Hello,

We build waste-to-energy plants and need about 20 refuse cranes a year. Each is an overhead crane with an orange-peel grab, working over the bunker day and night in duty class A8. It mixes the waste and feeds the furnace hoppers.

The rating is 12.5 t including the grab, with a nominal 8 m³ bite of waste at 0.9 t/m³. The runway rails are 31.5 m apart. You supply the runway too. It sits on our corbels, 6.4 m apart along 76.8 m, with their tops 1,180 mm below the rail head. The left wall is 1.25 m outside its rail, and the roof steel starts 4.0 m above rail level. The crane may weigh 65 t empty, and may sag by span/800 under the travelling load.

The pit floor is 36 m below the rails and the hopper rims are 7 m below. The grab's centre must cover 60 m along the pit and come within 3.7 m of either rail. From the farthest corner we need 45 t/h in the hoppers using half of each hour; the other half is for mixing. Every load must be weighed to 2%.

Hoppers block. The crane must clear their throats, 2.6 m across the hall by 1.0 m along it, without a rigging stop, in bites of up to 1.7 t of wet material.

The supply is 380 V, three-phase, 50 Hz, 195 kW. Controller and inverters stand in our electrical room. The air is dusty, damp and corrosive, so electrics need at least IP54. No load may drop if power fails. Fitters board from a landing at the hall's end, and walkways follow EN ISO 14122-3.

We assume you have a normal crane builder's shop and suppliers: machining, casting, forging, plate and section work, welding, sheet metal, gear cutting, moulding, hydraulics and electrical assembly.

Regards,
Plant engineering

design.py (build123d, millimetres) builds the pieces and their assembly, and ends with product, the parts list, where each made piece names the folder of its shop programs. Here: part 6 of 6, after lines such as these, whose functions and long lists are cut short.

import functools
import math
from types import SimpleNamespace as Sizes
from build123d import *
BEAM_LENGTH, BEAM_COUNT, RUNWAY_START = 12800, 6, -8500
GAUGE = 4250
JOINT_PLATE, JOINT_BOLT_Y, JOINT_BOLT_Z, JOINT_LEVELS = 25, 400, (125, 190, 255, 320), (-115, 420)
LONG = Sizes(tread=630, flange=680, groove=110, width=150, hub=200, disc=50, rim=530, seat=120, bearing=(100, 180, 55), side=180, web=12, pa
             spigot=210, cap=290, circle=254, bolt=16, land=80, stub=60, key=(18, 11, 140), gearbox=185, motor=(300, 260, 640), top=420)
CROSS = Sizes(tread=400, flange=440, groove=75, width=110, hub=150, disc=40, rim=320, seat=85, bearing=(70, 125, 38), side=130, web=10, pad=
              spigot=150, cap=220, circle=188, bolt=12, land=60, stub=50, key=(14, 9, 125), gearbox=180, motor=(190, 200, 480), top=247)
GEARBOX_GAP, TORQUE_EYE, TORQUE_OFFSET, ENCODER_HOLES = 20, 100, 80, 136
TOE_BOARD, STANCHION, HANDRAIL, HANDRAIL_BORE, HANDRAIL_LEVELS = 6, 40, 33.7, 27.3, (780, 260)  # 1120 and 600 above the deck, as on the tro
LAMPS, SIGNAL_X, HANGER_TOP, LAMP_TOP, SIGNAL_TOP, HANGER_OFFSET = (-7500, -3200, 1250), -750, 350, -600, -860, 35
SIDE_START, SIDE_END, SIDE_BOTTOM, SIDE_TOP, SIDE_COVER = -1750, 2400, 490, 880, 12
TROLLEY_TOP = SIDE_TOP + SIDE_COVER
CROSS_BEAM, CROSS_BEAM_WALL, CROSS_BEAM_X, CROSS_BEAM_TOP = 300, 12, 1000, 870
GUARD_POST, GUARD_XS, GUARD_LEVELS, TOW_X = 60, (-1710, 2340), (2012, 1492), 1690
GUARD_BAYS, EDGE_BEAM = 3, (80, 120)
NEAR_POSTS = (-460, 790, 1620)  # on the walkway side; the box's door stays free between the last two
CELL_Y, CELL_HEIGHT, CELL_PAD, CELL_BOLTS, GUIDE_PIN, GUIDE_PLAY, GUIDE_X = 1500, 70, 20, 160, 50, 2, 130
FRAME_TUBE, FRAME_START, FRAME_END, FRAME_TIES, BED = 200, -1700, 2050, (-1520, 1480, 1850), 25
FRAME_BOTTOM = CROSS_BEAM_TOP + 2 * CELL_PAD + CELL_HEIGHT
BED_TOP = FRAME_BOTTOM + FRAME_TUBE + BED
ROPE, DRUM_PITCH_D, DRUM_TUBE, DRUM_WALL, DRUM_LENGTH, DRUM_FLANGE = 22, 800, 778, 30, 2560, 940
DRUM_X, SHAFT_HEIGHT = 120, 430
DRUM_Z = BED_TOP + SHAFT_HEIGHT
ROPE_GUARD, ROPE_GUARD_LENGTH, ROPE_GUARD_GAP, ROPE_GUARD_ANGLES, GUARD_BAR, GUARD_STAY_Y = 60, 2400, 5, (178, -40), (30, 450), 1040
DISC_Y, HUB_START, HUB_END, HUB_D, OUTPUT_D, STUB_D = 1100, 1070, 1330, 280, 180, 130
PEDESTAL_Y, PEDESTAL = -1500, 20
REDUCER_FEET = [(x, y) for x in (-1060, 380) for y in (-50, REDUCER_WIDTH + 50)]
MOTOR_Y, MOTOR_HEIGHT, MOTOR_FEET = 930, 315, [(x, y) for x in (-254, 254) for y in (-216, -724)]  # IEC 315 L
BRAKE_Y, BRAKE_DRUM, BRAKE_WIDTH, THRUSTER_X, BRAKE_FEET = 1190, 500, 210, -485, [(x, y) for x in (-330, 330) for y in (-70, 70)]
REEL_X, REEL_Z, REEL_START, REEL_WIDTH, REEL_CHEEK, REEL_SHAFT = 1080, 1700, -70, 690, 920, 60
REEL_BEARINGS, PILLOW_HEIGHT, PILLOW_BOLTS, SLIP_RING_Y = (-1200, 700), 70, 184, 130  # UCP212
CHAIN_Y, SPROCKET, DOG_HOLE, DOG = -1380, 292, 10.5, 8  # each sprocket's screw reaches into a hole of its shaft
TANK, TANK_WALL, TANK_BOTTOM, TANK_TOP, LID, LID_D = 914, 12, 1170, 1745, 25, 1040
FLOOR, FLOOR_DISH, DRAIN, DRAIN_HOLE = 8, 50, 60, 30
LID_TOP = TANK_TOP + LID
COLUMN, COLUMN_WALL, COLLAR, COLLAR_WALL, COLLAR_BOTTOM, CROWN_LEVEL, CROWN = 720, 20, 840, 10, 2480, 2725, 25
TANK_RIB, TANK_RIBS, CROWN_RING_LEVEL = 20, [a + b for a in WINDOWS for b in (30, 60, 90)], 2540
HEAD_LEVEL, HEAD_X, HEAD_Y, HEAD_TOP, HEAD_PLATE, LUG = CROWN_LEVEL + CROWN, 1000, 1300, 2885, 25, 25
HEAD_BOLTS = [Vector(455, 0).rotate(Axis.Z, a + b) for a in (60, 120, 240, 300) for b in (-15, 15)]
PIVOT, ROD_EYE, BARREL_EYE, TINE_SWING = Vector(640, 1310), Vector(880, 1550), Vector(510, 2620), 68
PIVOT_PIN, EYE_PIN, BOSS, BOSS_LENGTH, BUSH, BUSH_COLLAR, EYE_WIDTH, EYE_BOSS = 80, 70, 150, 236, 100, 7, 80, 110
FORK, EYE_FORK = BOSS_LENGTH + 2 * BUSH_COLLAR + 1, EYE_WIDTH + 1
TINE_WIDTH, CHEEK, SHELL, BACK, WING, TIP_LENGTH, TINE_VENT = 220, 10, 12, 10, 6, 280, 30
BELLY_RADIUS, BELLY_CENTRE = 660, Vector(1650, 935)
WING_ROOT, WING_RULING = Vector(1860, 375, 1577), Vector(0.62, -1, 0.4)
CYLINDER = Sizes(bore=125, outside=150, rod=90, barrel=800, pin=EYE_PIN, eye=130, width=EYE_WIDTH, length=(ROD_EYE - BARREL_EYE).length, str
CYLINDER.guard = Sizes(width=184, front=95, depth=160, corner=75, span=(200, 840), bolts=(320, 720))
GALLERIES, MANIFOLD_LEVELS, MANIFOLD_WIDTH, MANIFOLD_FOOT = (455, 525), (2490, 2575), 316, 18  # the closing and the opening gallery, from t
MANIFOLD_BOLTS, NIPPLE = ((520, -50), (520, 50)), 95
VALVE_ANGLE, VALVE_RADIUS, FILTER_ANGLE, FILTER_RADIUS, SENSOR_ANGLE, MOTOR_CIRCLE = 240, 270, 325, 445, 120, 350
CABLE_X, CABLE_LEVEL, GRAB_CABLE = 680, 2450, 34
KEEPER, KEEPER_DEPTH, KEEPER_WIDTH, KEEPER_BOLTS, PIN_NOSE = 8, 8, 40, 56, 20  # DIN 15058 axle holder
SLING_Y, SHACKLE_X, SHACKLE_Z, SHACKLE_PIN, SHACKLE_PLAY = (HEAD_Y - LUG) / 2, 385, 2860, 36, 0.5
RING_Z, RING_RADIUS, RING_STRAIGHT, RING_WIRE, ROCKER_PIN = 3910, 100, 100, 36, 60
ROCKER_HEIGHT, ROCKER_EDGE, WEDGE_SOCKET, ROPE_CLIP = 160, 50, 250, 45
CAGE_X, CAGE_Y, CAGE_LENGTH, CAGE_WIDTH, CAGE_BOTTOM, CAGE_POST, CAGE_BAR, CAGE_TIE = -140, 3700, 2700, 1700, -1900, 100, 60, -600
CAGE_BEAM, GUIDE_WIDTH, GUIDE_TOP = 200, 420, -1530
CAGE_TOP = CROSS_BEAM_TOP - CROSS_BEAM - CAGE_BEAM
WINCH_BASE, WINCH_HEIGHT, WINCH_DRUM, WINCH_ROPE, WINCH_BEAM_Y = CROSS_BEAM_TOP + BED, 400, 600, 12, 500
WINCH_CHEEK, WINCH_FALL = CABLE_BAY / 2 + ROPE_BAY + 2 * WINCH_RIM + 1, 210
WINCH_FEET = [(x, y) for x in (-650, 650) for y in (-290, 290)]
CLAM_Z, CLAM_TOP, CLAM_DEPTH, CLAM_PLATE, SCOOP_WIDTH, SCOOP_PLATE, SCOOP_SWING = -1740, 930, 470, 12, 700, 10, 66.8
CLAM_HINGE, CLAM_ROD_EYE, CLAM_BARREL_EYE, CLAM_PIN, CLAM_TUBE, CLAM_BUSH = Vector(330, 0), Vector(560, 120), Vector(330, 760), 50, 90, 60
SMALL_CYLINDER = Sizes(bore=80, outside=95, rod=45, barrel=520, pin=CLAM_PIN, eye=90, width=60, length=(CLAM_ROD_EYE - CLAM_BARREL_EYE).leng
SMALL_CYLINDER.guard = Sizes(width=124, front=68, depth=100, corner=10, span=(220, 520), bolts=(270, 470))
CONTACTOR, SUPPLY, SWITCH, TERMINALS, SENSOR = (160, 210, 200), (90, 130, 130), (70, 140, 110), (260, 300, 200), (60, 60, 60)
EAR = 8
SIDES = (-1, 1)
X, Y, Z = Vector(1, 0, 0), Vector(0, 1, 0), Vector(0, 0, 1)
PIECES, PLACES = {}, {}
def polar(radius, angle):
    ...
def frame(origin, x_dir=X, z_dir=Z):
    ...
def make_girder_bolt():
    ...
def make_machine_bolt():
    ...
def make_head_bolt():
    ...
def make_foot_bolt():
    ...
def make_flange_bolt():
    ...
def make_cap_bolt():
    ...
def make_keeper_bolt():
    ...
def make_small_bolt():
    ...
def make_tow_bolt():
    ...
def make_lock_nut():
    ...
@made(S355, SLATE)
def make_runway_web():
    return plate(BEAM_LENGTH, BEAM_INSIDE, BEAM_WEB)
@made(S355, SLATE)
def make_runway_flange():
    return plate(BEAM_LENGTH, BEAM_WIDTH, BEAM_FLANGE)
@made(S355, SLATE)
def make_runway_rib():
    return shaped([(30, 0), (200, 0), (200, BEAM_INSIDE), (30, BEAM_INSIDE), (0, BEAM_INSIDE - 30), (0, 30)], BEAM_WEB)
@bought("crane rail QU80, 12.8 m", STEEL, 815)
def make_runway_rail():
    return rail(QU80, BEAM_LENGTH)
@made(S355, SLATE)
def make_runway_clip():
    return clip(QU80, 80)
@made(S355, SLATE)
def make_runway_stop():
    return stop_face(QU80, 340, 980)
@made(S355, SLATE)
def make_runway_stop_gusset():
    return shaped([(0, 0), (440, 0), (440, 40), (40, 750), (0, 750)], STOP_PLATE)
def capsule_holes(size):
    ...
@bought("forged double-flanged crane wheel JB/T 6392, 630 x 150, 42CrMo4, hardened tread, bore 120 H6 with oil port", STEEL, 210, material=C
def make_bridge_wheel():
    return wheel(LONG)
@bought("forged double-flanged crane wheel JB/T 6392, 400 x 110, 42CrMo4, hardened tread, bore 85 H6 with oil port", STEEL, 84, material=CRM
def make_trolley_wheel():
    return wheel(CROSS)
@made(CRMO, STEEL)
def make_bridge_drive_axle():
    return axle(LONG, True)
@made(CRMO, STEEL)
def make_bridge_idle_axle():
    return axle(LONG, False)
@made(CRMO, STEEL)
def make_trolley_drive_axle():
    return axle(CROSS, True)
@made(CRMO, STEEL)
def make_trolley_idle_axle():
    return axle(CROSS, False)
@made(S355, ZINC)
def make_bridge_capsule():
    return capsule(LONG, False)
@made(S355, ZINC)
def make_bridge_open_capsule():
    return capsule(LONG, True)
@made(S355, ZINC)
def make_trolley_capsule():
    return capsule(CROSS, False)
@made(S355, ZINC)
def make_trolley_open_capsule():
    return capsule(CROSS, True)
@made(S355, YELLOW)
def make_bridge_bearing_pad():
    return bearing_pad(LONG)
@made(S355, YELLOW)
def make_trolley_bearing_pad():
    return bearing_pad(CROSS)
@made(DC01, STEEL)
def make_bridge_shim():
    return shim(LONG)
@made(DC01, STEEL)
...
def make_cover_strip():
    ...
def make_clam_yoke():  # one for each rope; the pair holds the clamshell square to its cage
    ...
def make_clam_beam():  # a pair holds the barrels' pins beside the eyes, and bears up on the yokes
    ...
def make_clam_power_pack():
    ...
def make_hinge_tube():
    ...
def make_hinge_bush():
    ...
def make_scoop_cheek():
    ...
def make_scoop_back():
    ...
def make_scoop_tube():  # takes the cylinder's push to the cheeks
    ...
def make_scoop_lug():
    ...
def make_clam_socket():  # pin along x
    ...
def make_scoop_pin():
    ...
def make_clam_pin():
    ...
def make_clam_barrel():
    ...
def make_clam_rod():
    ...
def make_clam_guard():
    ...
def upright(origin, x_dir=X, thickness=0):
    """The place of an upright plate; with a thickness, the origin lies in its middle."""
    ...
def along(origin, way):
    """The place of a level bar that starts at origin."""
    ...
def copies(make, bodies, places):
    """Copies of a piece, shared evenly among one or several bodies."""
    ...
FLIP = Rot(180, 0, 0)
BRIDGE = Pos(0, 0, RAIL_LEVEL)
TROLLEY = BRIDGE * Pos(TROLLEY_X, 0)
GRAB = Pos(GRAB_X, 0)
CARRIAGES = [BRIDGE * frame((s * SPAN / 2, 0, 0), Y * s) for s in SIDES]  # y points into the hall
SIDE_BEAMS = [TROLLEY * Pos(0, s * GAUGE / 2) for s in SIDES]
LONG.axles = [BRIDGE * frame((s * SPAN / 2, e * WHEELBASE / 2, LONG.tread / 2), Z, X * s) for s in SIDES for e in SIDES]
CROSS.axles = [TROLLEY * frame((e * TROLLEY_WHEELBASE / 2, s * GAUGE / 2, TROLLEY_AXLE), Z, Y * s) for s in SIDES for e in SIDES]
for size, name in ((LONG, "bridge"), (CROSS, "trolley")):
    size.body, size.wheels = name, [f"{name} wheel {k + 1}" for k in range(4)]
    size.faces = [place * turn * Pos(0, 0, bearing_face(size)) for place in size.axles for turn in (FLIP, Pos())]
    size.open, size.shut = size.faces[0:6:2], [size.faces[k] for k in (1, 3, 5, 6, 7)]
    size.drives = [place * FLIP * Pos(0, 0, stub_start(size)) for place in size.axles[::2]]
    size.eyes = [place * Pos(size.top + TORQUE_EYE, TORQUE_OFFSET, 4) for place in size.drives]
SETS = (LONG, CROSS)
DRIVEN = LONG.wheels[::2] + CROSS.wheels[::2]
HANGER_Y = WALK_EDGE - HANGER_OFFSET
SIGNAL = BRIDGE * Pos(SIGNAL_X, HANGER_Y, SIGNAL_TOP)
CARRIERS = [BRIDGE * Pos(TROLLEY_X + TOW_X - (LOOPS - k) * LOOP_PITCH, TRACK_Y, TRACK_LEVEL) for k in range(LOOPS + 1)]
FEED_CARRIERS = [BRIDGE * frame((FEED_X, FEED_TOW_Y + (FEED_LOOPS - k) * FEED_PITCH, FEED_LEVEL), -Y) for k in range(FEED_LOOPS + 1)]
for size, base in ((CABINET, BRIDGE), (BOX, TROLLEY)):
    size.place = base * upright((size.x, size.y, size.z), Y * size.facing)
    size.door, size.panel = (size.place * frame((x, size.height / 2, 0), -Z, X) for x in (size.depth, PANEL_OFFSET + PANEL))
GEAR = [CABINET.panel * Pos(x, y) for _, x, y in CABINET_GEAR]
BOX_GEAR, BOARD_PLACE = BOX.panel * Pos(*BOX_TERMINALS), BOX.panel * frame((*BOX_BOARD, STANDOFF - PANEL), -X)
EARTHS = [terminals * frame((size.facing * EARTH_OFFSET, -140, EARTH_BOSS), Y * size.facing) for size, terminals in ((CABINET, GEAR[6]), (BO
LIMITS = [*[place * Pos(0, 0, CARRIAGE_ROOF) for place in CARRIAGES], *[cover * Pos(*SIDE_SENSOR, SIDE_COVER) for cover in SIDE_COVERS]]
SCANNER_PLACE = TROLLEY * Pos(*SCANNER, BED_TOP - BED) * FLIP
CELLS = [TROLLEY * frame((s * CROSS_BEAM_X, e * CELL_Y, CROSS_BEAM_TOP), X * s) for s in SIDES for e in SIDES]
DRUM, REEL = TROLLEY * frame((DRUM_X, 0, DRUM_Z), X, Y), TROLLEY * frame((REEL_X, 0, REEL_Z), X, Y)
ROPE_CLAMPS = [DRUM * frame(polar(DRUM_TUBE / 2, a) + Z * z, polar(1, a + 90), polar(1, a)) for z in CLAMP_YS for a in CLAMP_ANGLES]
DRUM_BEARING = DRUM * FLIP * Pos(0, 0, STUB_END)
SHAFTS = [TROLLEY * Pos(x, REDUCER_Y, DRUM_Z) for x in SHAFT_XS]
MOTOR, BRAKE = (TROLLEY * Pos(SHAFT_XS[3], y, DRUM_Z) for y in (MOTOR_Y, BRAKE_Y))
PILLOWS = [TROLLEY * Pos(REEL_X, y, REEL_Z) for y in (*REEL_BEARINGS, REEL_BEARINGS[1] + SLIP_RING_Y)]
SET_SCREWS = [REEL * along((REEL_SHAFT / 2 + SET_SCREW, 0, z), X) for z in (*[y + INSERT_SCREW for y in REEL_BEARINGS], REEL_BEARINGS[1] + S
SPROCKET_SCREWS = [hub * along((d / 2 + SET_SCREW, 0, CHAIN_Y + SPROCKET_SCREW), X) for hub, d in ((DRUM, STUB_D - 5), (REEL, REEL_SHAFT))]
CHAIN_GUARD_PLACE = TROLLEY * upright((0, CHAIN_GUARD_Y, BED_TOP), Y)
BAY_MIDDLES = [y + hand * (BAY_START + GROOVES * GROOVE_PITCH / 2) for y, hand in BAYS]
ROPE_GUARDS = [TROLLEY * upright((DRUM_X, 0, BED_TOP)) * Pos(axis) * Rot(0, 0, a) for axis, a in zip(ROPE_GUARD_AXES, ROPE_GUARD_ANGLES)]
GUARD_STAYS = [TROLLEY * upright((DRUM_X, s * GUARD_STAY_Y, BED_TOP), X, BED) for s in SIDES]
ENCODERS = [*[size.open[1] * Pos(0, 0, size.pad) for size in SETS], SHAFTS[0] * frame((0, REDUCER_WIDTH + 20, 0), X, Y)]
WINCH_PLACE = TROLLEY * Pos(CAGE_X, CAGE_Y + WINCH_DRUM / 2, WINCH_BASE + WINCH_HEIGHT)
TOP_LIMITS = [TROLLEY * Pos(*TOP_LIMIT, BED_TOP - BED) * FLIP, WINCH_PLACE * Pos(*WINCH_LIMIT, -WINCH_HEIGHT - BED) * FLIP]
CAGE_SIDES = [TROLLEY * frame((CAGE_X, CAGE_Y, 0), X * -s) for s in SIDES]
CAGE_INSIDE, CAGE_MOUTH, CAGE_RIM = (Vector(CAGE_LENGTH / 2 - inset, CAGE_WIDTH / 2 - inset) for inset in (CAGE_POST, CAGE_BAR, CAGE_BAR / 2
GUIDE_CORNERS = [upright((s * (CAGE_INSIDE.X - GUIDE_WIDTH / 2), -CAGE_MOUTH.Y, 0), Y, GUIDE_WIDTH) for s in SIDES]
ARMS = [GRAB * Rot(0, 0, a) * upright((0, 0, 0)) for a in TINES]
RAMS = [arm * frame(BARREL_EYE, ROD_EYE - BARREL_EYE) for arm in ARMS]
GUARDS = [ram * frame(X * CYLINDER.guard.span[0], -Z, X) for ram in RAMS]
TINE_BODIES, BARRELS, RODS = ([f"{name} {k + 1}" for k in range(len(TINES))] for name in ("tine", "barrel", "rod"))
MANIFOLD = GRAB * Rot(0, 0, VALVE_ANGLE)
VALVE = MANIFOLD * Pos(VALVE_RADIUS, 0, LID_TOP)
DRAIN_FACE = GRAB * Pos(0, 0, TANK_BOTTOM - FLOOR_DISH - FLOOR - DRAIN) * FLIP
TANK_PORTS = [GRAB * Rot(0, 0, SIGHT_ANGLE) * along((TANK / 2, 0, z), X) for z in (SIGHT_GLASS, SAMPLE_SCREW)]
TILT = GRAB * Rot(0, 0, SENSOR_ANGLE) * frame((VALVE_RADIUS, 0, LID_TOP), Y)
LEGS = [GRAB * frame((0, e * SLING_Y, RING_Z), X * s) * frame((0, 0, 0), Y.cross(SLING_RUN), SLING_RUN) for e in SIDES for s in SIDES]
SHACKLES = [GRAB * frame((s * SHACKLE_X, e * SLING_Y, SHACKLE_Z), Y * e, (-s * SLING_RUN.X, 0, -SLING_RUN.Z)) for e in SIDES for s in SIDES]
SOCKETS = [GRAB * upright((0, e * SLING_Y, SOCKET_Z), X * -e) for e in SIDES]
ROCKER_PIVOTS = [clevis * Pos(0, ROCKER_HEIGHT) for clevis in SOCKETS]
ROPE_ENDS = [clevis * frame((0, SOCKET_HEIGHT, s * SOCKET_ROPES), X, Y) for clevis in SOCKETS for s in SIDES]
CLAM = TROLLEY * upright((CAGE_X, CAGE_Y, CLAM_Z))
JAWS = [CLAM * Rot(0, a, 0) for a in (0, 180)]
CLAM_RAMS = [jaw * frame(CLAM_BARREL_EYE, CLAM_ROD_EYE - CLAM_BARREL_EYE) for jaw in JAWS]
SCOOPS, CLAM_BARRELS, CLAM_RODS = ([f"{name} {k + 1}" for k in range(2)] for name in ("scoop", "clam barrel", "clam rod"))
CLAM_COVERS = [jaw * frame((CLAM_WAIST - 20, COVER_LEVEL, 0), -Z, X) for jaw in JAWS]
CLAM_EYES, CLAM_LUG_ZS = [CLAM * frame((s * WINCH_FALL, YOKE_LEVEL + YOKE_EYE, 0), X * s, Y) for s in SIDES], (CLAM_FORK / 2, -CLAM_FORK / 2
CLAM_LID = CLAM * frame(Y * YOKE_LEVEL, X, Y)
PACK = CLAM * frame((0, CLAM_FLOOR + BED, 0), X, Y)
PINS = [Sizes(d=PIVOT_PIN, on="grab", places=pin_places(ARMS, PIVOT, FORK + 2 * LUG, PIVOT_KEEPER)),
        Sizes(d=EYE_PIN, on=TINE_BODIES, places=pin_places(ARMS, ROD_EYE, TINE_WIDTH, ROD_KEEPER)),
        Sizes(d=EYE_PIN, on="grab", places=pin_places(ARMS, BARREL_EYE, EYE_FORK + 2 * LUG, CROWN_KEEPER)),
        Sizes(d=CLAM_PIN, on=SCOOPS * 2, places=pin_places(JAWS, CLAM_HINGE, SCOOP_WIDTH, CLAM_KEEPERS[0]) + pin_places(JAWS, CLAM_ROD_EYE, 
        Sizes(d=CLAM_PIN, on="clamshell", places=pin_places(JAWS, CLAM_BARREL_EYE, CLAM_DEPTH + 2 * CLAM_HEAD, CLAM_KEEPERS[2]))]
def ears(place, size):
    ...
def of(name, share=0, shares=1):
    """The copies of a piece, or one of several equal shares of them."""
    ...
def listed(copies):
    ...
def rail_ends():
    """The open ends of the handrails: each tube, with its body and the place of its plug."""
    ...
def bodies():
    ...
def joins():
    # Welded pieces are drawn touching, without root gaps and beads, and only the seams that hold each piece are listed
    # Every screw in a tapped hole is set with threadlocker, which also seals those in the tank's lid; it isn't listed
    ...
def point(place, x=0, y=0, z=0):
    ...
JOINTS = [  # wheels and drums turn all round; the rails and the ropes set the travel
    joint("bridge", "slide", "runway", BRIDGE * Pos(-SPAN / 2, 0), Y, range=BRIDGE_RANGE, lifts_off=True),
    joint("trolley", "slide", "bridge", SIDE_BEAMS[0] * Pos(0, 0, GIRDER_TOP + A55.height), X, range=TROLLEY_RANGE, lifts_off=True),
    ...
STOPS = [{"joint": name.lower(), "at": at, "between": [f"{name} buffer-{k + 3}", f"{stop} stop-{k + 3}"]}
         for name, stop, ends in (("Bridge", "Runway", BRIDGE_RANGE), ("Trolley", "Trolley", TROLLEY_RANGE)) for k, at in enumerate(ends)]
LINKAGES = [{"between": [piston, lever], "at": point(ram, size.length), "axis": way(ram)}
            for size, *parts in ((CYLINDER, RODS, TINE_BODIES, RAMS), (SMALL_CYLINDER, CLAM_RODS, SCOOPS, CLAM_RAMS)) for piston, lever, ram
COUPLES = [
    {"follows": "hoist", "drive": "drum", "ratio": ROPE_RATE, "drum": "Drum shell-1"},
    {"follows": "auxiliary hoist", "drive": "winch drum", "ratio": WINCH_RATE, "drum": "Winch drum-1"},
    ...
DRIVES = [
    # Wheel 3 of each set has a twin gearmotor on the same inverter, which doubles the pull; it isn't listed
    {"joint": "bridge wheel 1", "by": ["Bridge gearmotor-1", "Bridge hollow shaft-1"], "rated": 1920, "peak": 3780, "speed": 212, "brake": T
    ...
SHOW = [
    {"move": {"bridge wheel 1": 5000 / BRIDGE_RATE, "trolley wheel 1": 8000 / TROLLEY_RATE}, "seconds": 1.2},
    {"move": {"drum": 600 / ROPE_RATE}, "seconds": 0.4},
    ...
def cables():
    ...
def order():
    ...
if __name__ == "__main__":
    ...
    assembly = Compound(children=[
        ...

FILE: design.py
        *copies(make_guard_post, "trolley", (beam * Pos(x, 0, TROLLEY_TOP) for beam in SIDE_BEAMS for x in GUARD_XS)),  # Guard post
        *copies(make_guard_post, "trolley", (SIDE_BEAMS[0] * Pos(x, k * GAUGE / GUARD_BAYS, SIDE_TOP) for x in GUARD_XS for k in range(1, GUARD_BAYS))),  # Guard post
        *copies(make_guard_post, "trolley", (SIDE_BEAMS[1] * Pos(GUARD_XS[0] + k * (SIDE_RAIL - GUARD_POST) / GUARD_BAYS, 0, TROLLEY_TOP) for k in range(1, GUARD_BAYS))),  # Guard post
        *copies(make_guard_post, "trolley", (SIDE_BEAMS[0] * Pos(x, 0, TROLLEY_TOP) for x in NEAR_POSTS)),  # Guard post
        *copies(make_guard_toe_board, "trolley", (TROLLEY * upright((x + s * GUARD_POST / 2, 0, (SIDE_TOP + TROLLEY_TOP + TOE_RISE) / 2), Y * s) for s, x in zip(SIDES, GUARD_XS))),  # Guard toe board
        *copies(make_side_toe_board, "trolley", SIDE_BEAMS[1] * upright((sum(GUARD_XS) / 2, GUARD_POST + 20, TROLLEY_TOP + TOE_RISE / 2), -X)),  # Side toe board
        *copies(make_side_rail, "trolley", (SIDE_BEAMS[1] * along((GUARD_XS[0] - GUARD_POST / 2, (GUARD_POST + HANDRAIL) / 2, z - HANDRAIL), X) for z in GUARD_LEVELS)),  # Side rail
        *copies(make_near_rail, "trolley", (SIDE_BEAMS[0] * along((GUARD_XS[0] - GUARD_POST / 2, -(GUARD_POST + HANDRAIL) / 2, z - HANDRAIL), X) for z in GUARD_LEVELS)),  # Near rail
        *copies(make_near_toe_board, "trolley", SIDE_BEAMS[0] * upright(((GUARD_XS[0] + NEAR_POSTS[1]) / 2, -GUARD_POST - 20, TROLLEY_TOP + TOE_RISE / 2))),  # Near toe board
        *copies(make_guard_rail, "trolley", (SIDE_BEAMS[0] * along((x + s * (GUARD_POST + HANDRAIL) / 2, -GUARD_POST / 2, z), Y) for s, x in zip(SIDES, GUARD_XS) for z in GUARD_LEVELS)),  # Guard rail
        *copies(make_rail_plug, *rail_ends()[1:]),  # Rail plug
        *copies(make_cell_seat, "trolley", CELLS),  # Cell seat
        *copies(make_guide_pin, "trolley", (cell * Pos(GUIDE_X, 0) for cell in CELLS)),  # Guide pin
        *copies(make_load_cell, "trolley", (cell * Pos(0, 0, CELL_PAD) for cell in CELLS)),  # Load cell
        *copies(make_cell_pad, "trolley", (cell * Pos(0, 0, CELL_PAD + CELL_HEIGHT) for cell in CELLS)),  # Cell pad
        *copies(make_frame_beam, "trolley", (TROLLEY * along((s * CROSS_BEAM_X, FRAME_START, FRAME_BOTTOM + FRAME_TUBE / 2), Y) for s in SIDES)),  # Frame beam
        *copies(make_frame_tie, "trolley", (TROLLEY * along((FRAME_TUBE / 2 - CROSS_BEAM_X, y, FRAME_BOTTOM + FRAME_TUBE / 2), X) for y in FRAME_TIES)),  # Frame tie
        *copies(make_hoist_bed, "trolley", TROLLEY * Pos(0, 0, BED_TOP - BED)),  # Hoist bed
        *copies(make_top_limit_sensor, "trolley", TOP_LIMITS),  # Top limit sensor
        *copies(make_laser_scanner, "trolley", SCANNER_PLACE),  # Laser scanner

        *copies(make_drum_shell, "drum", DRUM),  # Drum shell
        *copies(make_drum_disc, "drum", DRUM * FLIP * Pos(0, 0, DISC_Y)),  # Drum disc
        *copies(make_drum_flange, "drum", DRUM * FLIP * Pos(0, 0, DRUM_LENGTH / 2)),  # Drum flange
        *copies(make_drive_flange, "drum", DRUM * Pos(0, 0, DRUM_LENGTH / 2)),  # Drive flange
        *copies(make_drum_coupling, "drum", DRUM),  # Drum coupling
        *copies(make_tail_hub, "drum", DRUM * FLIP * Pos(0, 0, HUB_START)),  # Tail hub
        *copies(make_drum_stub, "drum", DRUM * FLIP * Pos(0, 0, HUB_START)),  # Drum stub
        *copies(make_rope_clamp, "drum", ROPE_CLAMPS),  # Rope clamp
        *copies(make_pedestal, "trolley", TROLLEY * upright((DRUM_X, PEDESTAL_Y, BED_TOP))),  # Pedestal
        *copies(make_pedestal_gusset, "trolley", (TROLLEY * upright((DRUM_X + s * 240, PEDESTAL_Y - PEDESTAL, BED_TOP), -Y, PEDESTAL) for s in SIDES)),  # Pedestal gusset
        *copies(make_guard_stay, "trolley", GUARD_STAYS),  # Guard stay
        *copies(make_lower_guard_stay, "trolley", GUARD_STAYS),  # Lower guard stay
        *copies(make_rope_guard, "trolley", (guard * Pos(0, 0, -ROPE_GUARD_LENGTH / 2) for guard in ROPE_GUARDS)),  # Rope guard
        *copies(make_guard_bar, "trolley", (guard * upright((-(ROPE_GUARD + GUARD_BAR[0]) / 2, 0, y), X, PEDESTAL) for guard in ROPE_GUARDS for y in BAY_MIDDLES)),  # Guard bar
        *copies(make_reducer_case, "trolley", SHAFTS[0]),  # Reducer case
        *copies(make_reducer_output, "drum", SHAFTS[0]),  # Reducer output
        *copies(make_reducer_third_shaft, "third shaft", SHAFTS[1]),  # Reducer third shaft
        *copies(make_reducer_second_shaft, "second shaft", SHAFTS[2]),  # Reducer second shaft
        *copies(make_reducer_input, "hoist rotor", SHAFTS[3]),  # Reducer input
        *copies(make_brake_coupling, "hoist rotor", BRAKE),  # Brake coupling
        *copies(make_hoist_brake, "trolley", BRAKE),  # Hoist brake
        *copies(make_hoist_motor, "trolley", MOTOR),  # Hoist motor
        *copies(make_hoist_rotor, "hoist rotor", MOTOR),  # Hoist rotor
        *copies(make_motor_stool, "trolley", (MOTOR * Pos(x, STOOL_Y, -SHAFT_HEIGHT) for x, _ in MOTOR_FEET[::2])),  # Motor stool
        *copies(make_reel_core, "reel", REEL * Pos(0, 0, REEL_START)),  # Reel core
        *copies(make_reel_cheek, "reel", (REEL * Pos(0, 0, REEL_START) * FLIP, REEL * Pos(0, 0, REEL_START + REEL_WIDTH))),  # Reel cheek
        *copies(make_reel_shaft, "reel", REEL * Pos(0, 0, REEL_SHAFT_SPAN[0])),  # Reel shaft
        *copies(make_reel_stand, "trolley", (TROLLEY * Pos(REEL_X, y, BED_TOP) for y in REEL_BEARINGS)),  # Reel stand
        *copies(make_reel_stand_cap, "trolley", (pillow * Pos(0, 0, -PILLOW_HEIGHT - BED) for pillow in PILLOWS[:2])),  # Reel stand cap
        *copies(make_pillow_block, "trolley", PILLOWS[:2]),  # Pillow block
        *copies(make_pillow_insert, "reel", (REEL * Pos(0, 0, y) for y in REEL_BEARINGS)),  # Pillow insert
        *copies(make_slip_ring_case, "trolley", PILLOWS[2]),  # Slip ring case
        *copies(make_slip_ring_rotor, "reel", REEL * Pos(0, 0, REEL_BEARINGS[1] + SLIP_RING_Y)),  # Slip ring rotor
        *copies(make_drum_sprocket, "drum", DRUM * Pos(0, 0, CHAIN_Y)),  # Drum sprocket
        *copies(make_reel_sprocket, "reel", REEL * Pos(0, 0, CHAIN_Y)),  # Reel sprocket
        *copies(make_set_screw, "reel", SET_SCREWS),  # Set screw
        *copies(make_sprocket_screw, ["drum", "reel"], SPROCKET_SCREWS),  # Sprocket screw
        *copies(make_chain_guard, "trolley", CHAIN_GUARD_PLACE),  # Chain guard
        *copies(make_tube_plug, "trolley", (guard * turn * Pos(0, 0, ROPE_GUARD_LENGTH / 2) for guard in ROPE_GUARDS for turn in (Pos(), FLIP))),  # Tube plug
        *copies(make_tube_plug, "reel", REEL * Pos(0, 0, REEL_SHAFT_SPAN[0]) * FLIP),  # Tube plug
        *copies(make_reel_grommet, "reel", REEL * along((REEL_SHAFT / 2, 0, REEL_TAIL), X)),  # Reel grommet
        *copies(make_reel_chain, "trolley", TROLLEY * frame(Vector(DRUM_X, CHAIN_Y, DRUM_Z) + CHAIN_RUN / 2, CHAIN_RUN, Y)),  # Reel chain

        *copies(make_outrigger_stub, "trolley", (SIDE_BEAMS[1] * along((s * CROSS_BEAM_X, CROSS.web - CROSS.side, CROSS_BEAM_TOP - CROSS_BEAM / 2), Y) for s in SIDES)),  # Outrigger stub
        *copies(make_outrigger, "trolley", (TROLLEY * along((s * CROSS_BEAM_X, OUTRIGGER_START, CROSS_BEAM_TOP - CROSS_BEAM / 2), Y) for s in SIDES)),  # Outrigger
        *copies(make_cage_beam, "trolley", (TROLLEY * along((CAGE_X - CAGE_LENGTH / 2 - 20, y, CAGE_TOP + CAGE_BEAM / 2), X) for y in CAGE_YS)),  # Cage beam
        *copies(make_winch_beam, "trolley", (TROLLEY * along((CROSS_BEAM / 2 - CROSS_BEAM_X, CAGE_Y + WINCH_DRUM / 2 + s * WINCH_BEAM_Y, CROSS_BEAM_TOP - CAGE_BEAM / 2), X) for s in SIDES)),  # Winch beam
        *copies(make_winch_bed, "trolley", WINCH_PLACE * Pos(0, 0, -WINCH_HEIGHT - BED)),  # Winch bed
        *copies(make_winch_case, "trolley", WINCH_PLACE),  # Winch case
        *copies(make_winch_drum, "winch drum", WINCH_PLACE * along((0, 0, 0), X)),  # Winch drum
        *copies(make_cage_post, "trolley", (TROLLEY * Pos(x, y, CAGE_BOTTOM) for x in CAGE_XS for y in CAGE_YS)),  # Cage post
        *copies(make_cage_long_bar, "trolley", (side * along((-CAGE_INSIDE.X, -CAGE_RIM.Y, CAGE_BOTTOM + CAGE_BAR / 2), X) for side in CAGE_SIDES)),  # Cage long bar
        *copies(make_cage_tie, "trolley", (side * along((-CAGE_INSIDE.X, -CAGE_RIM.Y, CAGE_TIE), X) for side in CAGE_SIDES)),  # Cage tie
        *copies(make_cage_short_bar, "trolley", (side * along((-CAGE_RIM.X, -CAGE_INSIDE.Y, z), Y) for side in CAGE_SIDES for z in (CAGE_BOTTOM + CAGE_BAR / 2, CAGE_TIE))),  # Cage short bar
        *copies(make_cage_guide, "trolley", (CAGE_SIDES[0] * corner for corner in GUIDE_CORNERS)),  # Cage guide

        *copies(make_cage_guide, "trolley", (side * upright((-CAGE_MOUTH.X, 0, 0), X, GUIDE_WIDTH) for side in CAGE_SIDES)),  # Cage guide
        *copies(make_far_guide, "trolley", (CAGE_SIDES[1] * corner for corner in GUIDE_CORNERS)),  # Far guide
        *copies(make_guide_rib, "trolley", (side * upright((s * (CAGE_INSIDE.X - x), -CAGE_MOUTH.Y, CAGE_BOTTOM + CAGE_BAR), -Y, 10) for side in CAGE_SIDES for s in SIDES for x in (150, 390))),  # Guide rib

        *copies(make_clam_frame, "clamshell", (jaw * Pos(0, 0, CLAM_INSIDE / 2) for jaw in JAWS)),  # Clam frame
        *copies(make_clam_rating_plate, "clamshell", CLAM * Pos(0, 560, CLAM_DEPTH / 2)),  # Clam rating plate
        *copies(make_clam_type_plate, "clamshell", CLAM * Pos(0, 455, CLAM_DEPTH / 2)),  # Clam type plate
        *copies(make_clam_head_plate, "clamshell", (jaw * Pos(0, 0, CLAM_DEPTH / 2) for jaw in JAWS)),  # Clam head plate
        *copies(make_clam_lid, "clamshell", CLAM_LID),  # Clam lid
        *copies(make_small_grommet, "clamshell", CLAM_LID * Pos(CLAM_CABLE_X, 0, COVER)),  # Small grommet
        *copies(make_clam_floor, "clamshell", PACK * Pos(0, 0, -BED)),  # Clam floor
        *copies(make_clam_yoke, "clamshell", (jaw * frame((WINCH_FALL - LUG / 2, YOKE_LEVEL, 0), -Z, X) for jaw in JAWS)),  # Clam yoke
        *copies(make_clam_beam, "clamshell", (CLAM * Pos(0, 0, z) for z in CLAM_LUG_ZS)),  # Clam beam
        *copies(make_clam_socket, "clamshell", CLAM_EYES),  # Clam socket
        *copies(make_cover_strip, "clamshell", (cover * Pos(x, 0, -STRIP) for cover in CLAM_COVERS for x, _ in COVER_BOLTS[::2])),  # Cover strip
        *copies(make_clam_cover, "clamshell", CLAM_COVERS),  # Clam cover
        *copies(make_clam_power_pack, "clamshell", PACK),  # Clam power pack
        *copies(make_hinge_tube, "clamshell", (jaw * Pos(CLAM_HINGE) for jaw in JAWS)),  # Hinge tube
        *copies(make_hinge_bush, "clamshell", (jaw * Pos(CLAM_HINGE) * turn * Pos(0, 0, HINGE_TUBE / 2) for jaw in JAWS for turn in (Pos(), FLIP))),  # Hinge bush
        *copies(make_scoop_back, SCOOPS, (jaw * Pos(0, 0, -SCOOP_INSIDE / 2) for jaw in JAWS)),  # Scoop back
        *copies(make_scoop_cheek, SCOOPS, (jaw * Pos(0, 0, z) for jaw in JAWS for z in (SCOOP_INSIDE / 2, -SCOOP_WIDTH / 2))),  # Scoop cheek
        *copies(make_scoop_tube, SCOOPS, (jaw * Pos(SCOOP_TUBE_AXIS - Z * SCOOP_INSIDE / 2) for jaw in JAWS)),  # Scoop tube
        *copies(make_scoop_lug, SCOOPS, (jaw * Pos(0, 0, z) for jaw in JAWS for z in CLAM_LUG_ZS)),  # Scoop lug
        *copies(make_clam_barrel, CLAM_BARRELS, CLAM_RAMS),  # Clam barrel
        *copies(make_clam_rod, CLAM_RODS, CLAM_RAMS),  # Clam rod
        *copies(make_clam_guard, CLAM_BARRELS, (ram * frame(X * SMALL_CYLINDER.guard.span[0], -Z, X) for ram in CLAM_RAMS)),  # Clam guard

        *copies(make_tank_shell, "grab", GRAB * Pos(0, 0, TANK_BOTTOM)),  # Tank shell
        *copies(make_tank_floor, "grab", GRAB * Pos(0, 0, TANK_BOTTOM)),  # Tank floor
        *copies(make_drain_boss, "grab", GRAB * Pos(0, 0, TANK_BOTTOM - FLOOR_DISH - FLOOR) * FLIP),  # Drain boss
        *copies(make_drain_washer, "grab", DRAIN_FACE),  # Drain washer
        *copies(make_sight_glass, "grab", TANK_PORTS[0]),  # Sight glass
        *copies(make_tank_rib, "grab", (GRAB * upright((0, 0, 0), polar(1, a), TANK_RIB) for a in TANK_RIBS)),  # Tank rib
        *copies(make_tank_lid, "grab", GRAB * Pos(0, 0, TANK_TOP)),  # Tank lid
        *copies(make_pivot_lug, "grab", (arm * Pos(0, 0, z) for arm in ARMS for z in (FORK / 2, -FORK / 2 - LUG))),  # Pivot lug
        *copies(make_column, "grab", GRAB * Pos(0, 0, LID_TOP)),  # Column
        *copies(make_collar, "grab", GRAB * Pos(0, 0, COLLAR_BOTTOM)),  # Collar
        *copies(make_rating_plate, "grab", GRAB * Pos(0, 0, COLLAR_BOTTOM + 25)),  # Rating plate
        *copies(make_manifold, "grab", MANIFOLD),  # Manifold
        *copies(make_feed_nipple, "grab", (MANIFOLD * Pos(p) for _, p in MANIFOLD_PORTS[-2:])),  # Feed nipple
        *copies(make_hose_nipple, "grab", (MANIFOLD * Pos(p) for _, p in MANIFOLD_PORTS[:-2])),  # Hose nipple
        *copies(make_crown_ring, "grab", GRAB * Pos(0, 0, CROWN_RING_LEVEL)),  # Crown ring
        *copies(make_crown_plate, "grab", GRAB * Pos(0, 0, CROWN_LEVEL)),  # Crown plate
        *copies(make_crown_lug, "grab", (arm * Pos(0, 0, z) for arm in ARMS for z in (EYE_FORK / 2, -EYE_FORK / 2 - LUG))),  # Crown lug
        *copies(make_cable_arm, "grab", GRAB * along((COLUMN / 2, 0, CABLE_LEVEL), X)),  # Cable arm
        *copies(make_cable_grip, "grab", GRAB * Pos(CABLE_X, 0, CABLE_LEVEL)),  # Cable grip
        *copies(make_pump_seal, "grab", GRAB * Pos(0, 0, LID_TOP + 0.4 * PUMP_SEAL[1])),  # Pump seal
        *copies(make_valve_seal, "grab", (VALVE * Pos(0, s * VALVE_PORT, 0.4 * VALVE_SEAL[1]) for s in SIDES)),  # Valve seal
        *copies(make_pump, "grab", GRAB * Pos(0, 0, LID_TOP)),  # Pump
        *copies(make_grab_motor, "grab", GRAB * Pos(0, 0, LID_TOP + PUMP_FLANGE)),  # Grab motor
        *copies(make_valve_block, "grab", VALVE),  # Valve block
        *copies(make_breather, "grab", GRAB * Rot(0, 0, FILTER_ANGLE) * Pos(FILTER_RADIUS, 0, LID_TOP)),  # Breather
        *copies(make_tilt_sensor, "grab", TILT),  # Tilt sensor
        *copies(make_head_floor, "grab", GRAB * Pos(0, 0, HEAD_LEVEL)),  # Head floor
        *copies(make_head_chain_plate, "grab", (GRAB * upright((0, s * SLING_Y, 0), X, LUG) for s in SIDES)),  # Head chain plate
        *copies(make_head_side_plate, "grab", (GRAB * upright((s * (HEAD_X - HEAD_PLATE) / 2, 0, (HEAD_LEVEL + HEAD_PLATE + HEAD_TOP) / 2), Y, HEAD_PLATE) for s in SIDES)),  # Head side plate
        *copies(make_master_link, "grab", (GRAB * Pos(0, s * SLING_Y, RING_Z) for s in SIDES)),  # Master link
        *copies(make_sling_chain, "grab", (leg * Pos(0, 0, CHAIN_START) for leg in LEGS)),  # Sling chain
        *copies(make_shackle, "grab", SHACKLES),  # Shackle
        *copies(make_shackle_pin, "grab", (fork * Rot(0, 90, 0) for fork in (*SHACKLES, *ROCKER_PIVOTS, *ROPE_ENDS))),  # Shackle pin
        *copies(make_shackle_pin, "clamshell", (fork * Rot(0, 90, 0) for fork in CLAM_EYES)),  # Shackle pin
        *copies(make_sling_clevis, "grab", SOCKETS),  # Sling clevis
        *copies(make_rope_rocker, "grab", (clevis * frame(X * -LUG / 2, -Z, X) for clevis in SOCKETS)),  # Rope rocker
        *copies(make_wedge_socket, "grab", ROPE_ENDS),  # Wedge socket
        *copies(make_rope_clip, "grab", (end * Pos(0, 0, WEDGE_SOCKET) for end in ROPE_ENDS)),  # Rope clip

        *copies(make_tine_shell, TINE_BODIES, ARMS),  # Tine shell
        *copies(make_left_cheek, TINE_BODIES, ARMS),  # Left cheek
        *copies(make_right_cheek, TINE_BODIES, ARMS),  # Right cheek
        *copies(make_tine_back, TINE_BODIES, ARMS),  # Tine back
        *copies(make_left_wing, TINE_BODIES, (arm * Location(wing_plane(-1)) for arm in ARMS)),  # Left wing
        *copies(make_right_wing, TINE_BODIES, (arm * Location(wing_plane(1)) for arm in ARMS)),  # Right wing
        *copies(make_wing_end, TINE_BODIES, (arm * frame((WING_ROOT.X, WING_ROOT.Z, s * TINE_WIDTH / 2), Z * s, Z.cross(WING_RISE) * s) * Pos(0, 0, min(s, 0) * WING) for arm in ARMS for s in SIDES)),  # Wing end
        *copies(make_tine_tip, TINE_BODIES, (arm * frame((BELLY_CENTRE.X + BELLY_RADIUS, TIP_LENGTH, 0), X, Y) for arm in ARMS)),  # Tine tip
        *copies(make_pivot_boss, TINE_BODIES, (arm * Pos(PIVOT) for arm in ARMS)),  # Pivot boss
        *copies(make_pivot_bush, TINE_BODIES, (arm * Pos(PIVOT) * turn * Pos(0, 0, BOSS_LENGTH / 2) for arm in ARMS for turn in (Pos(), FLIP))),  # Pivot bush
        *copies(make_grease_nipple, TINE_BODIES, (arm * along(PIVOT - Y * BOSS / 2, -Y) for arm in ARMS)),  # Grease nipple
        *copies(make_grease_nipple, "clamshell", (jaw * along(CLAM_HINGE + Y * CLAM_TUBE / 2, Y) for jaw in JAWS)),  # Grease nipple
        *copies(make_eye_boss, TINE_BODIES, (arm * Pos(ROD_EYE) * turn * Pos(0, 0, EYE_FORK / 2) for arm in ARMS for turn in (FLIP, Pos()))),  # Eye boss
        *copies(make_cylinder_barrel, BARRELS, RAMS),  # Cylinder barrel
        *copies(make_cylinder_rod, RODS, RAMS),  # Cylinder rod
        *copies(make_cylinder_guard, BARRELS, GUARDS),  # Cylinder guard
        *copies(make_pivot_pin, PINS[0].on, PINS[0].places),  # Pivot pin
        *copies(make_rod_pin, PINS[1].on, PINS[1].places),  # Rod pin
        *copies(make_crown_pin, PINS[2].on, PINS[2].places),  # Crown pin
        *copies(make_scoop_pin, PINS[3].on, PINS[3].places),  # Scoop pin
        *copies(make_clam_pin, PINS[4].on, PINS[4].places),  # Clam pin
        *[c for p in PINS for c in copies(make_keeper, p.on, (place * Pos(keeper_offset(p.d), 0) for place in p.places))],  # Keeper

        *[c for p in PINS for c in copies(make_keeper_bolt, p.on, (place * Pos(hole + Z * KEEPER) for place in p.places for hole in keeper_holes(Vector(), p.d, 0)))],  # Keeper bolt
        *copies(make_keeper_bolt, BARRELS + CLAM_BARRELS, (ram * frame((x, g.front + GUARD, 0), X, Y) for g, rams in ((CYLINDER.guard, RAMS), (SMALL_CYLINDER.guard, CLAM_RAMS)) for ram in rams for x in g.bolts)),  # Keeper bolt
        *copies(make_keeper_bolt, "bridge", (*[BRIDGE * Pos(x + s * 55, HANGER_Y, LAMP_TOP + LAMP_PLATE) for x in LAMPS for s in SIDES], *[SIGNAL * Pos(s * 120, 0) for s in SIDES])),  # Keeper bolt
        *copies(make_keeper_bolt, "trolley", (CHAIN_GUARD_PLACE * along(Y * CHAIN_GUARD + p, Y) for p in CHAIN_GUARD_BOLTS)),  # Keeper bolt
        *copies(make_keeper_bolt, ["bridge", "trolley"], (earth * Pos(0, 0, EARTH_LUG) for earth in EARTHS)),  # Keeper bolt
        *copies(make_keeper_bolt, "clamshell", (cover * Pos(x, y, COVER) for cover in CLAM_COVERS for x, y in COVER_BOLTS)),  # Keeper bolt
        *copies(make_keeper_bolt, "grab", TANK_PORTS[1]),  # Keeper bolt
        *copies(make_girder_bolt, "bridge", (c * along((y, LONG.side + JOINT_PLATE, z), Y) for c in CARRIAGES for y in JOINT_YS for z in JOINT_BOLT_Z)),  # Girder bolt
        *copies(make_lock_nut, "bridge", (c * along((y, CARRIAGE_INSIDE / 2 - JOINT_PLATE, z), -Y) for c in CARRIAGES for y in JOINT_YS for z in JOINT_BOLT_Z)),  # Lock nut
        *copies(make_machine_bolt, "trolley", (*[SHAFTS[0] * Pos(x, y, REDUCER_FOOT - SHAFT_HEIGHT) for x, y in REDUCER_FEET], *[MOTOR * Pos(x, y, MOTOR_FOOT - MOTOR_HEIGHT) for x, y in MOTOR_FEET])),  # Machine bolt
        *copies(make_head_bolt, "grab", (*[GRAB * Pos(p + Z * (HEAD_LEVEL + HEAD_PLATE)) for p in HEAD_BOLTS], DRAIN_FACE * Pos(0, 0, DRAIN_WASHER))),  # Head bolt
        *copies(make_head_bolt, "drum", (DRUM * Pos(p + Z * HUB_END) for p in COUPLING_BOLTS)),  # Head bolt
        *copies(make_foot_bolt, ["bridge", "trolley"], (eye * Pos(0, 0, 30) for size in SETS for eye in size.eyes)),  # Foot bolt
        *copies(make_foot_bolt, "trolley", (*[BRAKE * Pos(x, y, MACHINE_FOOT - SHAFT_HEIGHT) for x, y in BRAKE_FEET], *[WINCH_PLACE * Pos(x, y, MACHINE_FOOT - WINCH_HEIGHT) for x, y in WINCH_FEET])),  # Foot bolt
        *copies(make_foot_bolt, "drum", (clamp * Pos(0, 0, 28) for clamp in ROPE_CLAMPS)),  # Foot bolt
        *copies(make_flange_bolt, ["bridge"] * 8 + ["trolley"], (face * Pos(p + Z * LONG.pad) for face in (*LONG.faces, DRUM_BEARING) for p in capsule_holes(LONG))),  # Flange bolt
        *copies(make_flange_bolt, DRIVEN, (drive * Pos(0, 0, size.gearbox + AXLE_WASHER) for size in SETS for drive in size.drives)),  # Flange bolt
        *copies(make_flange_bolt, "trolley", (pillow * Pos(s * PILLOW_BOLTS / 2, 0, 27 - PILLOW_HEIGHT) for pillow in PILLOWS for s in SIDES)),  # Flange bolt
        *copies(make_flange_bolt, "grab", (GRAB * Pos(p + Z * (LID_TOP + PUMP_FLANGE + MOTOR_FLANGE)) for p in MOTOR_BOLTS)),  # Flange bolt
        *copies(make_cap_bolt, "trolley", (*[face * Pos(p + Z * CROSS.pad) for face in CROSS.faces for p in capsule_holes(CROSS)], *[cell * Pos(0, s * CELL_BOLTS / 2, CELL_PAD + CELL_FOOT) for cell in CELLS for s in SIDES])),  # Cap bolt
        *copies(make_cap_bolt, "clamshell", (PACK * Pos(x, y, 18) for x, y in PACK_BOLTS)),  # Cap bolt
        *copies(make_cap_bolt, "grab", (GRAB * Pos(p + Z * (LID_TOP + 18)) for p in VALVE_BOLTS)),  # Cap bolt
        *copies(make_cap_bolt, "grab", (MANIFOLD * Pos(*p, CROWN_LEVEL - MANIFOLD_FOOT) * FLIP for p in MANIFOLD_BOLTS)),  # Cap bolt
        *copies(make_tow_bolt, ["trolley", "bridge"], (tow * along((0, TOW_LUG + TOW_PLATE, -TOW_DROP), Y) for tow in (CARRIERS[-1], FEED_CARRIERS[-1]))),  # Tow bolt
        *copies(make_lock_nut, ["trolley", "bridge"], (tow * along((0, TOW_LUG, -TOW_DROP), -Y) for tow in (CARRIERS[-1], FEED_CARRIERS[-1]))),  # Lock nut
        *copies(make_small_bolt, ["bridge", "trolley", "trolley"], (encoder * Pos(0, s * ENCODER_HOLES / 2, EAR) for encoder in ENCODERS for s in SIDES)),  # Small bolt
        *copies(make_small_bolt, "bridge", (ear for place, (size, _, _) in zip(GEAR, CABINET_GEAR) for ear in ears(place, size))),  # Small bolt
        *copies(make_small_bolt, ["bridge"] * 2 + ["trolley"] * 5 + ["grab"], (ear for place in (*LIMITS, SCANNER_PLACE, *TOP_LIMITS, TILT) for ear in ears(place, SENSOR))),  # Small bolt
        *copies(make_small_bolt, "trolley", ears(BOX_GEAR, TERMINALS)),  # Small bolt
    ])

    product = {
        "name": "Refuse crane 12.5 t x 31.5 m with 8 m3 orange-peel grab",
        "yearly": 20,

        "pieces": PIECES,
        "bodies": bodies(),
        "joins": joins(),
        "joints": JOINTS,
        "stops": STOPS,
        "loops": LINKAGES,
        "couples": COUPLES,
        "drives": DRIVES,
        "tools": [{"on": "Tank floor-1", "at": point(GRAB, 0, 0, TANK_BOTTOM / 2), "payload_kg": 7200},  # 8 m3 of waste at 0.9 t a cubic metre; with the grab's own 5.3 t, the rated 12.5 t
                  {"on": "Clam floor-1", "at": point(CLAM, 0, -500), "payload_kg": 1700}],  # a full bite of wet ash
        # Supply rails, all from the electrical room, where the inverters and the PLC stand, through the runway festoon to the cabinet's terminals:
        #   hoist inverter, 380 V, 260 A (390 A peak): first festoon cable, 3 x 95 mm2, by the trolley box to the hoist motor
        #   travel inverters, 380 V, 32 A and 14 A: second festoon cable, on to the two bridge and two trolley gearmotors; each inverter's brake relay has two cores to its motors' brakes
        #   mains, 380 V, 100 A: second festoon cable, through the main contactor to five branches, each with its own breaker and its own cores from there on:
        #     brake starter, 1 A, to the hoist brake's thruster alone. The PLC closes one of its contactors and the hoist inverter's brake relay the other, once the motor holds the load;
        #       at standstill, on an inverter fault, or when the drum's encoder shows overspeed, they open and the springs close the brake
        #     grab starter, 57 A, by slip rings and reel to the grab motor
        #     reversing winch starter, 16 A, to the auxiliary hoist; its brake is released only while one of the two contactors is in, and its limit and overload switches open them
        #     clam starter, 9 A, by the winch's own slip rings and cable bay to the clamshell's power pack
        #     lighting breaker, 220 V, 6 A, to the floodlights and the signal unit
        #   24 V, 10 A, from the cabinet's supply, which is tapped ahead of the contactor's poles: network switch, remote I/O, safety relay, fan, and by the third festoon cable
        #     four encoders, six limit sensors, scanner and tilt sensor; the remote I/O has an output for each starter's coil and each valve solenoid of the two grabs
        #   10 V, 0.12 A, from the PLC's weighing module: third festoon cable to the summing board and the four load cells
        # The stop button and the gate's switch drop the safety relay, which opens the main contactor and the inverters' enable, and all brakes close.
        # Each inverter guards its own cable. Every power cable has an earth core, bonded to a boss in cabinet and box, and through a slip ring to each grab.
        # Fixed runs lie in trays and cleats, which aren't drawn
        "cables": cables(),
        "order": order(),
        "show": SHOW,
        "carries": [{"on": of("Tine shell"), "newtons": 70600}, {"on": of("Scoop back"), "newtons": 16700}],
        "stands": False,
        "digs": listed("Tine tip, Tine shell, Tine back, Left cheek, Right cheek, Left wing, Right wing, Wing end"),
        "mounted": of("Runway flange", 0, 2) + listed("Wall bracket, Supply box"),  # beams on the corbels, brackets and box on the wall; the anchors belong to the building
        # The mass is an estimate: 56 t of crane and grabs, and 0.35 t for each metre of runway beam with its rail and festoon.
        "spec": {"grams": 56e6 + 350 * 2 * BEAM_COUNT * BEAM_LENGTH, "volts": 380, "watts": 195000},
    }
